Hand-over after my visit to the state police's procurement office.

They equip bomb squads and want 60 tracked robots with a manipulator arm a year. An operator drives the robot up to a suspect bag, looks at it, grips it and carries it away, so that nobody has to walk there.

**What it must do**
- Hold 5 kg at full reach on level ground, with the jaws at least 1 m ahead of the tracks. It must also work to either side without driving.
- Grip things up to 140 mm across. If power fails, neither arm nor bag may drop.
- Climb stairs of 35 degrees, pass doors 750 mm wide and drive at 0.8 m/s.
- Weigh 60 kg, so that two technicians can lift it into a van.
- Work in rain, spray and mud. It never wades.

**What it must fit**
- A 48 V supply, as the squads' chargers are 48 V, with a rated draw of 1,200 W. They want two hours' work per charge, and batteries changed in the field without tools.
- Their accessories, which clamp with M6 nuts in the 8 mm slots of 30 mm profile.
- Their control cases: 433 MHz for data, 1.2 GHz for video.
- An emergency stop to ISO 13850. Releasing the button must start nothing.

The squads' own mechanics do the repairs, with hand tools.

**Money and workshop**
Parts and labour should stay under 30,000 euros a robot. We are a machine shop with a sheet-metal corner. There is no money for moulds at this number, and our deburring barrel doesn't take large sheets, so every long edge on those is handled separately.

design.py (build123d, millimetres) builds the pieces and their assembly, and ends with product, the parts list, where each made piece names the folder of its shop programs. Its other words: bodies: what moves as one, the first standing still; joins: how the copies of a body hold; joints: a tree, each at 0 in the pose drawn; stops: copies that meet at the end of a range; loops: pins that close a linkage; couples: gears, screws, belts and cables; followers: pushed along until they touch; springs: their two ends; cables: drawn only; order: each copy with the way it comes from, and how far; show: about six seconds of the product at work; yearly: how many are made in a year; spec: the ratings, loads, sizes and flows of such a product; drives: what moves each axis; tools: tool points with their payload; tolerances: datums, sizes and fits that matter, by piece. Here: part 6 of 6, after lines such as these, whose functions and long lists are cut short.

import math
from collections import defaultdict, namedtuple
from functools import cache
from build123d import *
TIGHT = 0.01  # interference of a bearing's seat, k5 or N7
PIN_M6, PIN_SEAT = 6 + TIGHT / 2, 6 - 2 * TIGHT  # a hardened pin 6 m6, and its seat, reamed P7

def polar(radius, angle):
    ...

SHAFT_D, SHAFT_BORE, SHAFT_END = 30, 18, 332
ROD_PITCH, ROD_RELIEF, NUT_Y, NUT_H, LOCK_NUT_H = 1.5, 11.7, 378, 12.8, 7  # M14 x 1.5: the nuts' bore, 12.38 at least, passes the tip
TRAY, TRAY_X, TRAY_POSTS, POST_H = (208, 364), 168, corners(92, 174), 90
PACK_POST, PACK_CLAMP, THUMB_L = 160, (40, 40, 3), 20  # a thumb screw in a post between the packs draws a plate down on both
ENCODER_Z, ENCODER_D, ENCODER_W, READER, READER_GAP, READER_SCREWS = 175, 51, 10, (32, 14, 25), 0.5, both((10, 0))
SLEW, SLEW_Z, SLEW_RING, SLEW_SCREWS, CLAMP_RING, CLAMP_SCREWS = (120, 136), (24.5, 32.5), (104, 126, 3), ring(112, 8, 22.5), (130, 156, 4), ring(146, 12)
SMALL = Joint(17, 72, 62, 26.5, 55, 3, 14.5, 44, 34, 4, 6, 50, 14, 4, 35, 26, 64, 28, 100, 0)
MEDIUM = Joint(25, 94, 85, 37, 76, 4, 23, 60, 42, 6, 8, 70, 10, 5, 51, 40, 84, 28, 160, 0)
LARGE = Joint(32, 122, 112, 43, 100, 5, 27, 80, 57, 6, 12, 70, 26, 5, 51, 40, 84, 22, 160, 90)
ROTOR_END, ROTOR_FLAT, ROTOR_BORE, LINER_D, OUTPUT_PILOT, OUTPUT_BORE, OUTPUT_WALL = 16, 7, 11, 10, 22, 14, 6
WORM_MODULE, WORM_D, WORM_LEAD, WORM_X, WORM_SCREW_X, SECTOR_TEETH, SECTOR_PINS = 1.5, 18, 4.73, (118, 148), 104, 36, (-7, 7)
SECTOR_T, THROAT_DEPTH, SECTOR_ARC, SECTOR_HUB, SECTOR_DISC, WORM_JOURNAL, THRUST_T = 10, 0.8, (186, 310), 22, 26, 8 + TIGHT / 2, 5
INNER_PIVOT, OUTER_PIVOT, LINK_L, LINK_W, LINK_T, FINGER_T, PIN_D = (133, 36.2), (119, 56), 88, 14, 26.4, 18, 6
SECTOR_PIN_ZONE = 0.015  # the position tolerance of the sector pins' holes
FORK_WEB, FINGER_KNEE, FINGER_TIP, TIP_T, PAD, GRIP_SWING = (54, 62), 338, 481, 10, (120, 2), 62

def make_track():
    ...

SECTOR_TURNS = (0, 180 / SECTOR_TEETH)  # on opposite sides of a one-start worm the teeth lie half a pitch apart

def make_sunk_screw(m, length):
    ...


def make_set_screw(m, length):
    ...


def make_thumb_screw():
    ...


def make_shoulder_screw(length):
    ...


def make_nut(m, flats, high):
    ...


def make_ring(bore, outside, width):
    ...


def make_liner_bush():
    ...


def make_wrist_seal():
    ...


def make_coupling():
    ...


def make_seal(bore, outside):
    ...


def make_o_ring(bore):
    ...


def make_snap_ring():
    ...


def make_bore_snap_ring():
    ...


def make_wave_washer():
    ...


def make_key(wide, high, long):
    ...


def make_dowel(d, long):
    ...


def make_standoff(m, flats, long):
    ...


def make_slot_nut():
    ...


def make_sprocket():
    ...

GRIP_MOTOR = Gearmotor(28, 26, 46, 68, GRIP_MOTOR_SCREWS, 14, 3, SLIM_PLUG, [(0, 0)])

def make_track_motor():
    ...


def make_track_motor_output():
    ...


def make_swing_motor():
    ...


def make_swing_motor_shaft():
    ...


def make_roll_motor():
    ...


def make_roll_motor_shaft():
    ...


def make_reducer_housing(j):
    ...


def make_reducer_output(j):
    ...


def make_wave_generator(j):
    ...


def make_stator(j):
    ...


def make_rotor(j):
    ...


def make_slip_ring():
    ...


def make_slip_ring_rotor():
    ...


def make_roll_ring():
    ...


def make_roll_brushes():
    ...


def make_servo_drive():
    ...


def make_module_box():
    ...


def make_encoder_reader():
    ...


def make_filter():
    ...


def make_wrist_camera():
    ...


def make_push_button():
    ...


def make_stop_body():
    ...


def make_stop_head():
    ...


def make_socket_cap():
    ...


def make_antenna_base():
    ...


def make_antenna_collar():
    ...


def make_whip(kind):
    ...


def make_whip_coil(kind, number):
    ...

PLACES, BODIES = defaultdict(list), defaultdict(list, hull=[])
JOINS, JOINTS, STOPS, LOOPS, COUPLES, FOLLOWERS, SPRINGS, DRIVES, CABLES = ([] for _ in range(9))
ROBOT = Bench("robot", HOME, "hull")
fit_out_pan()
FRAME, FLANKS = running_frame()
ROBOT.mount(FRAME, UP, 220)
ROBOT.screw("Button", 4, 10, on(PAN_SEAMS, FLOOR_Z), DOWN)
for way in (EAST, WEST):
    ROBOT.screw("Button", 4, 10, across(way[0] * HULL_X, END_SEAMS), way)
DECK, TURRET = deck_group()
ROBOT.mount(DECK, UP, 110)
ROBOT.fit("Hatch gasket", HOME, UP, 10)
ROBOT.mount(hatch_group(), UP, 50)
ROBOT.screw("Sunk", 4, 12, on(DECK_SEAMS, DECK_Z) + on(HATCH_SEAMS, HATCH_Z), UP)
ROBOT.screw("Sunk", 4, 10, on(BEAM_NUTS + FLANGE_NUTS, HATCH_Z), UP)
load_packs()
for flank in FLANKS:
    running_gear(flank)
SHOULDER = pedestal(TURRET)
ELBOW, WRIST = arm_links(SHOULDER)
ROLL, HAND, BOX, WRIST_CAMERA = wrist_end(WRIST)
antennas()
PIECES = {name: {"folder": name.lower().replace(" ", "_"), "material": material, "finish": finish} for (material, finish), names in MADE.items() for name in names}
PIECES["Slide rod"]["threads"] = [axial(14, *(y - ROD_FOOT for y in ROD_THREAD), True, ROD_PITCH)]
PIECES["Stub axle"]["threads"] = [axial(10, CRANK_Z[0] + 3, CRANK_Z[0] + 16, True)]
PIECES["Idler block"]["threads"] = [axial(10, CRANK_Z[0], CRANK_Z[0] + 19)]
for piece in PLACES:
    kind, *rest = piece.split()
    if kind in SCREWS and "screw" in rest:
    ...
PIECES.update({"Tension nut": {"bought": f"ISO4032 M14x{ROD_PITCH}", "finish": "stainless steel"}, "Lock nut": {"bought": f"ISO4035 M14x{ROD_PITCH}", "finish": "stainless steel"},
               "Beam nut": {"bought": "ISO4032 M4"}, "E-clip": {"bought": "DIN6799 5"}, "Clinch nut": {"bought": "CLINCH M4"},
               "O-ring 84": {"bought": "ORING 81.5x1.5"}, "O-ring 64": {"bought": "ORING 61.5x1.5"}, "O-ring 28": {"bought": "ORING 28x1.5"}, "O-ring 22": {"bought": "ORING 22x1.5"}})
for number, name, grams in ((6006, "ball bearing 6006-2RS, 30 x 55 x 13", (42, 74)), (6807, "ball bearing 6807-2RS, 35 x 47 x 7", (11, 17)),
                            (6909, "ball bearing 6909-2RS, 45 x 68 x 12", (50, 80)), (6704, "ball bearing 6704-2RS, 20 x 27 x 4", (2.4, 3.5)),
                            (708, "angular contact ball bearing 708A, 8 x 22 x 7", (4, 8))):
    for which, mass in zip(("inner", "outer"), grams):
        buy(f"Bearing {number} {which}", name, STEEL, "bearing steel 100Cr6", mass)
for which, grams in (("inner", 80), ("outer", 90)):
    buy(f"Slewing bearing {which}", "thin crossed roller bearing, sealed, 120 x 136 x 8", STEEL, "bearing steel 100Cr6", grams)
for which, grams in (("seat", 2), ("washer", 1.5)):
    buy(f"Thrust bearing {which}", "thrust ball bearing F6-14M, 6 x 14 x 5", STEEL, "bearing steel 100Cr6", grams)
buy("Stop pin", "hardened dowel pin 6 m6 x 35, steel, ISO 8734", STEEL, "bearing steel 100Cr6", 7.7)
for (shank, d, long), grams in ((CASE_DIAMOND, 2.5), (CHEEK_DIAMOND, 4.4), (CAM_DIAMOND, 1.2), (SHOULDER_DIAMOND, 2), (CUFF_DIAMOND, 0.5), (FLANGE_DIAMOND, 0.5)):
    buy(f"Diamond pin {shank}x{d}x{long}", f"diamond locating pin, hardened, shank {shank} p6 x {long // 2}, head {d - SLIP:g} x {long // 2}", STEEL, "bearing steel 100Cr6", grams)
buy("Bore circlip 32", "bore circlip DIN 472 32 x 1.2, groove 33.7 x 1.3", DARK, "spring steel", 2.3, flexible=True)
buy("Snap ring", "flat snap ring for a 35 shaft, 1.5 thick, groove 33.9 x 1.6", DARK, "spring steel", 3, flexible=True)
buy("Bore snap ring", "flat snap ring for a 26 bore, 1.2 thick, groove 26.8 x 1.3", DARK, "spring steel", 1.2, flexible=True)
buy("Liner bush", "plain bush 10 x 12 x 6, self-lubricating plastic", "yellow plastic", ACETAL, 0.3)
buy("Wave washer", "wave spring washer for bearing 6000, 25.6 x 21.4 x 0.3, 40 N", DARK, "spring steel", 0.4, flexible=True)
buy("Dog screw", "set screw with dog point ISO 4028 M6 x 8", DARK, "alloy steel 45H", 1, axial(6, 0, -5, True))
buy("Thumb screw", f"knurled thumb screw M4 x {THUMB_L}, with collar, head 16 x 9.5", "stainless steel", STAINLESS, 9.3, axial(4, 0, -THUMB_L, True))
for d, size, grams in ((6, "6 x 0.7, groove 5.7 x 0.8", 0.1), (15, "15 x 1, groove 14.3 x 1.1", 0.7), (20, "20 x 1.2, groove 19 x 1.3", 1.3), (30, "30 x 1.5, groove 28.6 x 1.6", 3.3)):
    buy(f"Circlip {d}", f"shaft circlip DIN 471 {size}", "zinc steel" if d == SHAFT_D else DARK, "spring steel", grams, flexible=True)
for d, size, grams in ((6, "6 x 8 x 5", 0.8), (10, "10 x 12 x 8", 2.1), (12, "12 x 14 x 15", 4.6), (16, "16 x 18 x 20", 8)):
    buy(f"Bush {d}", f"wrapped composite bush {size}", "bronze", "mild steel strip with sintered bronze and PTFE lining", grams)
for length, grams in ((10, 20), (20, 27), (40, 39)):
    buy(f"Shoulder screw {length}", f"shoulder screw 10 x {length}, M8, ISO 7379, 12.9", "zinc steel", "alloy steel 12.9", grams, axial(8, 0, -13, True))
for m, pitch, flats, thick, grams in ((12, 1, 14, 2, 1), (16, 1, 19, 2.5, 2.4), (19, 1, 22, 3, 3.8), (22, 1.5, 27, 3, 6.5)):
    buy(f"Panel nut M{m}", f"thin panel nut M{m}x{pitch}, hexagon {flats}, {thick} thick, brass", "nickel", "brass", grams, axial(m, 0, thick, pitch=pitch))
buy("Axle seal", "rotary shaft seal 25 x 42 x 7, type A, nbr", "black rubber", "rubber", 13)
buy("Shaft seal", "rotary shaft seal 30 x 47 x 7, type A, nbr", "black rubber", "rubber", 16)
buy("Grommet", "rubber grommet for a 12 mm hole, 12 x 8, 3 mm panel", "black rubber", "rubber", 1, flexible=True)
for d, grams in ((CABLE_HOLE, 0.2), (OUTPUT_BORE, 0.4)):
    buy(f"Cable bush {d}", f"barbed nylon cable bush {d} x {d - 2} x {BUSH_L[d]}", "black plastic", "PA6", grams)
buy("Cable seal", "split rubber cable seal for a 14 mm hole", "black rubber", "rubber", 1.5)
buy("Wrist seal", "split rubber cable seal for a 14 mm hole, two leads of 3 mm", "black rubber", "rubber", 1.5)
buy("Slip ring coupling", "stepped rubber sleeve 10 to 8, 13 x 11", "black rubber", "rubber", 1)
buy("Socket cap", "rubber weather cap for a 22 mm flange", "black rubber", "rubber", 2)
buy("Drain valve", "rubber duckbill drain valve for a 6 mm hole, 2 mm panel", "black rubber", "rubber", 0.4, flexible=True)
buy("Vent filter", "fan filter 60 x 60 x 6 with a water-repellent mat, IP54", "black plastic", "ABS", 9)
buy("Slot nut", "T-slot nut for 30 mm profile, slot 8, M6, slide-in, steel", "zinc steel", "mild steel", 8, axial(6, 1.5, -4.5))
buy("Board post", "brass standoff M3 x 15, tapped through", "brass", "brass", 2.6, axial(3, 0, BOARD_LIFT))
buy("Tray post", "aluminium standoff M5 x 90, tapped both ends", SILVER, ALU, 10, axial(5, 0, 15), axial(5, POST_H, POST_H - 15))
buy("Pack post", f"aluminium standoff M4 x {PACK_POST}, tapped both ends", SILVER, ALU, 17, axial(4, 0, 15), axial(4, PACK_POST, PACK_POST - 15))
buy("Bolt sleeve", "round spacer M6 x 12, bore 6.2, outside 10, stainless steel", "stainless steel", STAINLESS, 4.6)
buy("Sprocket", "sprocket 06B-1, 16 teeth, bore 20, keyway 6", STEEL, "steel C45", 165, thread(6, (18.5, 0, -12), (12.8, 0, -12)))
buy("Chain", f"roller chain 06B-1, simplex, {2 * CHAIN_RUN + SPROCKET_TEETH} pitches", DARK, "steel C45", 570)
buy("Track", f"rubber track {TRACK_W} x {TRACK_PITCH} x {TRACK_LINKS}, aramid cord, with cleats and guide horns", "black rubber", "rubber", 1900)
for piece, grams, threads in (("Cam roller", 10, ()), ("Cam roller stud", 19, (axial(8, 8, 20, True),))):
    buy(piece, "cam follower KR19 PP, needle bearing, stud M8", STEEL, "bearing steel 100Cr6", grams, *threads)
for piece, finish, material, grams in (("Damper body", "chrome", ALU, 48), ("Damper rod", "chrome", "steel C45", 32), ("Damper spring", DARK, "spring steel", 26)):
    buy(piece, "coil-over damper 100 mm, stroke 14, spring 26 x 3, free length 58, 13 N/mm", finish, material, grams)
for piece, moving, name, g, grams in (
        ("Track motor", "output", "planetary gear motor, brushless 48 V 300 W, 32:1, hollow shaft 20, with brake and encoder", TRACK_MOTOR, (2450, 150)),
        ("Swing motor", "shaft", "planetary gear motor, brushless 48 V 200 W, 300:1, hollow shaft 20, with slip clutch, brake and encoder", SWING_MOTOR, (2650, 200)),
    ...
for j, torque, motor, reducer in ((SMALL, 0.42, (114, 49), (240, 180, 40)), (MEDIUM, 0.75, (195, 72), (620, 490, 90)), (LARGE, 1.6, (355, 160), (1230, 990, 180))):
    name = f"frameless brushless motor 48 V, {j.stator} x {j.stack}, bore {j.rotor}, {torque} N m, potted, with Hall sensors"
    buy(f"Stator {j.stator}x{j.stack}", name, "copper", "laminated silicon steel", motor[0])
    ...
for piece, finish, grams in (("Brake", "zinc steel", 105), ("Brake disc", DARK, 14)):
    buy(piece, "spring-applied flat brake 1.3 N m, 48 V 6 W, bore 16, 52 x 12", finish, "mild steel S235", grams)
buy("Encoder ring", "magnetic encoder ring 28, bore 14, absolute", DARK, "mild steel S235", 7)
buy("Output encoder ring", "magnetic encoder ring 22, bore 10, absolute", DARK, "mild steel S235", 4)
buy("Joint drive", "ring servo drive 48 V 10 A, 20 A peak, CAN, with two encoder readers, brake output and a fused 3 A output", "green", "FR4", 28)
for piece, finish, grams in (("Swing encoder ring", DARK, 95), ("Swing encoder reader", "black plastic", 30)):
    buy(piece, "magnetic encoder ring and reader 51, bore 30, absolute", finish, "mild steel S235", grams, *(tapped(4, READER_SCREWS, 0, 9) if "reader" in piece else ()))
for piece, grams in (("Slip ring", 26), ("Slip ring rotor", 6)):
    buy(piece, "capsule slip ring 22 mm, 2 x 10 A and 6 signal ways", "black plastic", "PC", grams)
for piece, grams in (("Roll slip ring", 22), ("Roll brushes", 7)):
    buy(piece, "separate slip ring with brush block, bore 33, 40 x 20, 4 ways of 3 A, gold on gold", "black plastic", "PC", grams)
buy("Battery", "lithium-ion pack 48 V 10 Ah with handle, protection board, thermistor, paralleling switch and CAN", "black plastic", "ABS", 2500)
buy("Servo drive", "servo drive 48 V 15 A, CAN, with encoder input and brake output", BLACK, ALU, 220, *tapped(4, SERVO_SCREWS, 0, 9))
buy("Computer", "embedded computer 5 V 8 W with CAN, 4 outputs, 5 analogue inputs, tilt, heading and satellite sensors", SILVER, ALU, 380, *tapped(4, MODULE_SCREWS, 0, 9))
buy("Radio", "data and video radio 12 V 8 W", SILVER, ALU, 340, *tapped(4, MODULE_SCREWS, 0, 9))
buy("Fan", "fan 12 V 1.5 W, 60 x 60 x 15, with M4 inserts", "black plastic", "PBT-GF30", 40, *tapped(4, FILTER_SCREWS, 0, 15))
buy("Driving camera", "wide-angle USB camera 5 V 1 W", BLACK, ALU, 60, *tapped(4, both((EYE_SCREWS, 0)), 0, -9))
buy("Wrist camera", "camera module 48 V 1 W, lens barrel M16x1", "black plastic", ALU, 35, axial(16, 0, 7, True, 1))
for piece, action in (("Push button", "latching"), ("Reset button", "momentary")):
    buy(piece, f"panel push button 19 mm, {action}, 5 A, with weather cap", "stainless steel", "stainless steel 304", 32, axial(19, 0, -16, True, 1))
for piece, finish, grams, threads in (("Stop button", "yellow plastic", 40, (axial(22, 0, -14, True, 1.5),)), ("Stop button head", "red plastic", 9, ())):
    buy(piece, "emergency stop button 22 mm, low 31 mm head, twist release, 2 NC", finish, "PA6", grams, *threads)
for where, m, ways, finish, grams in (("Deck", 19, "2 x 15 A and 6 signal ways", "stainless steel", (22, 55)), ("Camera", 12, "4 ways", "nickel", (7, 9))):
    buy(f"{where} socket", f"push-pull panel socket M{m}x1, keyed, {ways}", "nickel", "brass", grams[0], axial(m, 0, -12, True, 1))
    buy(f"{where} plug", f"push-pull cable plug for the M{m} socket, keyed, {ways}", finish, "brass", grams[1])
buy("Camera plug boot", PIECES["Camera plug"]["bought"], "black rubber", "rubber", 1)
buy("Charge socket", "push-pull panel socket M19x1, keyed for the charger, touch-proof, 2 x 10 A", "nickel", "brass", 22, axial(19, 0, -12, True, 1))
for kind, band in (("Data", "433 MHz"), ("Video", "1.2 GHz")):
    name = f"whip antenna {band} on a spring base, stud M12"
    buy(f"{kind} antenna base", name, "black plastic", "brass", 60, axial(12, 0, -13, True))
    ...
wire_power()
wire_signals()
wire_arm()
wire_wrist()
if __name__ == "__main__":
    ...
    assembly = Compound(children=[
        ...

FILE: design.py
        PLACES["Key 6x50"][0] * make_key(6, 6, 50),  # Key 6x50-1
        *[place * make_key(8, 7, 45) for place in PLACES["Key 8x45"]],  # Key 8x45
        PLACES["Key 8x50"][0] * make_key(8, 7, 50),  # Key 8x50-1
        *[place * make_liner_bush() for place in PLACES["Liner bush"]],  # Liner bush
        *[place * make_nut(14, 21, LOCK_NUT_H) for place in PLACES["Lock nut"]],  # Lock nut
        *[place * make_o_ring(SECTOR_HUB) for place in PLACES["O-ring 22"]],  # O-ring 22
        PLACES["O-ring 28"][0] * make_o_ring(GRIP_MOTOR.d),  # O-ring 28-1
        *[place * make_o_ring(61.5) for place in PLACES["O-ring 64"]],  # O-ring 64
        *[place * make_o_ring(81.5) for place in PLACES["O-ring 84"]],  # O-ring 84
        *[place * make_ring(LINER_D - 2 * TIGHT, 22, 2) for place in PLACES["Output encoder ring"]],  # Output encoder ring
        *[place * make_nut(12, 14, 2) for place in PLACES["Panel nut M12"]],  # Panel nut M12
        PLACES["Panel nut M16"][0] * make_nut(16, 19, 2.5),  # Panel nut M16-1
        *[place * make_nut(19, 22, 3) for place in PLACES["Panel nut M19"]],  # Panel nut M19
        PLACES["Panel nut M22"][0] * make_nut(22, 27, 3),  # Panel nut M22-1
        *[place * make_push_button() for place in PLACES["Push button"]],  # Push button
        PLACES["Radio"][0] * make_module_box(),  # Radio-1
        PLACES["Reducer 17 generator"][0] * make_wave_generator(SMALL),  # Reducer 17 generator-1
        PLACES["Reducer 17 housing"][0] * make_reducer_housing(SMALL),  # Reducer 17 housing-1
        PLACES["Reducer 17 output"][0] * make_reducer_output(SMALL),  # Reducer 17 output-1
        *[place * make_wave_generator(MEDIUM) for place in PLACES["Reducer 25 generator"]],  # Reducer 25 generator
        *[place * make_reducer_housing(MEDIUM) for place in PLACES["Reducer 25 housing"]],  # Reducer 25 housing
        *[place * make_reducer_output(MEDIUM) for place in PLACES["Reducer 25 output"]],  # Reducer 25 output
        PLACES["Reducer 32 generator"][0] * make_wave_generator(LARGE),  # Reducer 32 generator-1
        PLACES["Reducer 32 housing"][0] * make_reducer_housing(LARGE),  # Reducer 32 housing-1
        PLACES["Reducer 32 output"][0] * make_reducer_output(LARGE),  # Reducer 32 output-1
        PLACES["Reset button"][0] * make_push_button(),  # Reset button-1
        PLACES["Roll motor"][0] * make_roll_motor(),  # Roll motor-1
        PLACES["Roll motor shaft"][0] * make_roll_motor_shaft(),  # Roll motor shaft-1
        PLACES["Rotor 50x14"][0] * make_rotor(SMALL),  # Rotor 50x14-1
        *[place * make_rotor(MEDIUM) for place in PLACES["Rotor 70x10"]],  # Rotor 70x10
        PLACES["Rotor 70x26"][0] * make_rotor(LARGE),  # Rotor 70x26-1
        *[place * make_servo_drive() for place in PLACES["Servo drive"]],  # Servo drive
        *[place * make_set_screw(3, 4) for place in PLACES["Set screw M3x4"]],  # Set screw M3x4
        *[place * make_set_screw(3, 5) for place in PLACES["Set screw M3x5"]],  # Set screw M3x5
        PLACES["Set screw M4x4"][0] * make_set_screw(4, 4),  # Set screw M4x4-1
        PLACES["Set screw M5x6"][0] * make_set_screw(5, 6),  # Set screw M5x6-1
        *[place * make_set_screw(6, 6) for place in PLACES["Set screw M6x6"]],  # Set screw M6x6
        *[place * make_seal(SHAFT_D, 47) for place in PLACES["Shaft seal"]],  # Shaft seal
        *[place * make_shoulder_screw(10) for place in PLACES["Shoulder screw 10"]],  # Shoulder screw 10
        *[place * make_shoulder_screw(20) for place in PLACES["Shoulder screw 20"]],  # Shoulder screw 20
        *[place * make_shoulder_screw(40) for place in PLACES["Shoulder screw 40"]],  # Shoulder screw 40
        PLACES["Slewing bearing inner"][0] * make_ring(SLEW[0], 127.95, 8),  # Slewing bearing inner-1
        PLACES["Slewing bearing outer"][0] * make_ring(128.05, SLEW[1], 8),  # Slewing bearing outer-1
        PLACES["Slip ring"][0] * make_slip_ring(),  # Slip ring-1
        PLACES["Slip ring coupling"][0] * make_coupling(),  # Slip ring coupling-1
        PLACES["Slip ring rotor"][0] * make_slip_ring_rotor(),  # Slip ring rotor-1
        *[place * make_slot_nut() for place in PLACES["Slot nut"]],  # Slot nut
        PLACES["Snap ring"][0] * make_snap_ring(),  # Snap ring-1
        PLACES["Socket cap"][0] * make_socket_cap(),  # Socket cap-1
        *[place * make_sprocket() for place in PLACES["Sprocket"]],  # Sprocket
        PLACES["Stator 50x14"][0] * make_stator(SMALL),  # Stator 50x14-1
        *[place * make_stator(MEDIUM) for place in PLACES["Stator 70x10"]],  # Stator 70x10
        PLACES["Stator 70x26"][0] * make_stator(LARGE),  # Stator 70x26-1
        PLACES["Stop button"][0] * make_stop_body(),  # Stop button-1
        PLACES["Stop button head"][0] * make_stop_head(),  # Stop button head-1
        *[place * make_dowel(PIN_M6, 35) for place in PLACES["Stop pin"]],  # Stop pin
        *[place * make_sunk_screw(3, 12) for place in PLACES["Sunk screw M3x12"]],  # Sunk screw M3x12
        *[place * make_sunk_screw(3, 16) for place in PLACES["Sunk screw M3x16"]],  # Sunk screw M3x16
        *[place * make_sunk_screw(3, 8) for place in PLACES["Sunk screw M3x8"]],  # Sunk screw M3x8
        *[place * make_sunk_screw(4, 10) for place in PLACES["Sunk screw M4x10"]],  # Sunk screw M4x10
        *[place * make_sunk_screw(4, 12) for place in PLACES["Sunk screw M4x12"]],  # Sunk screw M4x12
        *[place * make_sunk_screw(5, 16) for place in PLACES["Sunk screw M5x16"]],  # Sunk screw M5x16
        *[place * make_sunk_screw(5, 20) for place in PLACES["Sunk screw M5x20"]],  # Sunk screw M5x20
        *[place * make_sunk_screw(5, 25) for place in PLACES["Sunk screw M5x25"]],  # Sunk screw M5x25
        PLACES["Swing encoder reader"][0] * make_encoder_reader(),  # Swing encoder reader-1
        PLACES["Swing encoder ring"][0] * make_ring(SHAFT_D + 0.05, ENCODER_D, ENCODER_W),  # Swing encoder ring-1
        PLACES["Swing motor"][0] * make_swing_motor(),  # Swing motor-1
        PLACES["Swing motor shaft"][0] * make_swing_motor_shaft(),  # Swing motor shaft-1
        *[place * make_nut(14, 21, NUT_H) for place in PLACES["Tension nut"]],  # Tension nut
        PLACES["Thrust bearing seat"][0] * make_ring(6.2, 14, THRUST_T - 2.05),  # Thrust bearing seat-1
        PLACES["Thrust bearing washer"][0] * make_ring(6, 13.8, 2),  # Thrust bearing washer-1
        *[place * make_thumb_screw() for place in PLACES["Thumb screw"]],  # Thumb screw
        *[place * make_track() for place in PLACES["Track"]],  # Track
        *[place * make_track_motor() for place in PLACES["Track motor"]],  # Track motor
        *[place * make_track_motor_output() for place in PLACES["Track motor output"]],  # Track motor output
        *[place * make_standoff(5, 8, POST_H) for place in PLACES["Tray post"]],  # Tray post
        *[place * make_filter() for place in PLACES["Vent filter"]],  # Vent filter
        PLACES["Video antenna base"][0] * make_antenna_base(),  # Video antenna base-1
        PLACES["Video antenna collar"][0] * make_antenna_collar(),  # Video antenna collar-1
        PLACES["Video coil 1"][0] * make_whip_coil("Video", 1),  # Video coil 1-1
        PLACES["Video coil 2"][0] * make_whip_coil("Video", 2),  # Video coil 2-1
        PLACES["Video whip"][0] * make_whip("Video"),  # Video whip-1
        *[place * make_wave_washer() for place in PLACES["Wave washer"]],  # Wave washer
        PLACES["Wrist camera"][0] * make_wrist_camera(),  # Wrist camera-1
        PLACES["Wrist seal"][0] * make_wrist_seal(),  # Wrist seal-1
        *[place * make_bore_snap_ring() for place in PLACES["Bore snap ring"]],  # Bore snap ring
        PLACES["Pack post"][0] * make_standoff(4, 7, PACK_POST),  # Pack post-1
        PLACES["Roll slip ring"][0] * make_roll_ring(),  # Roll slip ring-1
        PLACES["Roll brushes"][0] * make_roll_brushes(),  # Roll brushes-1
    ])

product = {
    "name": "Tracked robot with manipulator arm",
    "yearly": 60,
    "pieces": PIECES,
    "bodies": dict(BODIES),
    "joins": JOINS,
    # Both pins between a sector and its link carry torque, so neither can be a diamond pin: their holes are reamed to a close position
    "tolerances": {piece: {"features": [{"at": [*polar(x, phase), z], "d": 5, "size": "H7", "position": SECTOR_PIN_ZONE} for x in SECTOR_PINS]}
                   for piece, phase, z in (("Grip link", 0, LINK_T / 2 - 2), ("Left sector", SECTOR_TURNS[0], 0), ("Right sector", SECTOR_TURNS[1], 0))},
    "joints": JOINTS,
    "stops": STOPS,
    "loops": LOOPS,
    "couples": COUPLES,
    "followers": FOLLOWERS,
    "springs": SPRINGS,
    # An arm joint's rated torque stays within motor x ratio x 0.65 and the reducer's limit for mean torque, its peak within the reducer's repeated peak
    "drives": DRIVES,
    # The payload holds at full reach on level ground; on a slope, and to the side, the controller shortens the reach, from its tilt sensor and the joints' angles.
    # The swing arms, laid down fore or aft, lengthen the base in that direction only
    "tools": [{"on": "Finger-1", "at": HAND.point(FINGER_TIP - PAD[0] / 2, 0, 0), "payload_kg": 5}],
    # 48 V, 25 A: two packs, each by two cores of 4 mm2 and its own 30 A fuse, to the power board. They report charge and temperature by CAN, and join only at a like voltage.
    #   The capped socket in the rear wall charges them at 4 A, through a 10 A fuse and a diode that keeps it dead.
    #   The 60 A relays K1 and K2 in series feed three 15 A servo drives on the tray, each by its own 15 A fuse and 2.5 mm2; at the peak they carry 42 and 36 A.
    #   Each drive runs one gear motor (tracks 7 A, 14 peak; swing 5 A, 7.5 peak), its brake and its encoder by one 8 mm cable.
    #   K1 and K3 in series feed the arm, 6 A, by a 10 A fuse, the deck plug and the slip ring. One harness with 48 V, CAN and video goes from joint drive to joint drive;
    #   each has the outputs for its motor (10 A, 20 A peak) and brake, and reads a ring on the rotor and an absolute one that turns with the joint's output.
    #   The roll and grip motors, with their own drivers, and the wrist camera hang on the 3 A output of the wrist's drive, the grip motor behind the roll's slip ring.
    # 12 V, 1.3 A, from the board behind a slow 2 A fuse and the main button: radio, fan and the relays' coils.
    #   One contact of the stop button lies in the coils' feed, the other in their return; when either opens, every drive is dead and every brake falls in.
    #   Relay K4 holds itself once the reset button is pressed, so that freeing the stop button starts nothing.
    #   Relay K5, behind the enable button, precharges the drives through 10 ohms and a slow 0.75 A fuse; the computer closes it for half a second before K1.
    #   The computer reads the voltage behind each relay, closes K1 last and none if one has welded, and drops K1, K2, K3 and K5 on the operator's stop or a lost link.
    # 5 V, 2 A, from the board: the computer, which feeds the swing encoder and the driving camera and holds the CAN bus and the radio link.
    "cables": CABLES,
    "order": ROBOT.steps,
    "show": [
        {"move": {"near track": 360, "far track": 360}, "seconds": 1.2},
        {"move": {"shoulder": 75, "elbow": 40, "grip": GRIP_SWING, "wrist roll": 60}, "seconds": 1.3},
        {"move": {"shoulder": 127, "elbow": 75, "wrist": -5, "swing": -3}, "seconds": 1.2},
        {"move": {"grip": 15}, "seconds": 0.6},
        {"move": {"shoulder": 95, "wrist": 40, "turret": 35, "swing": 0}, "seconds": 1.4},
        {"move": {"near track": 180, "far track": 540, "wrist roll": -30}, "seconds": 1},
    ],
    "spec": {"grams": 60000, "volts": 48, "watts": 1200},
}
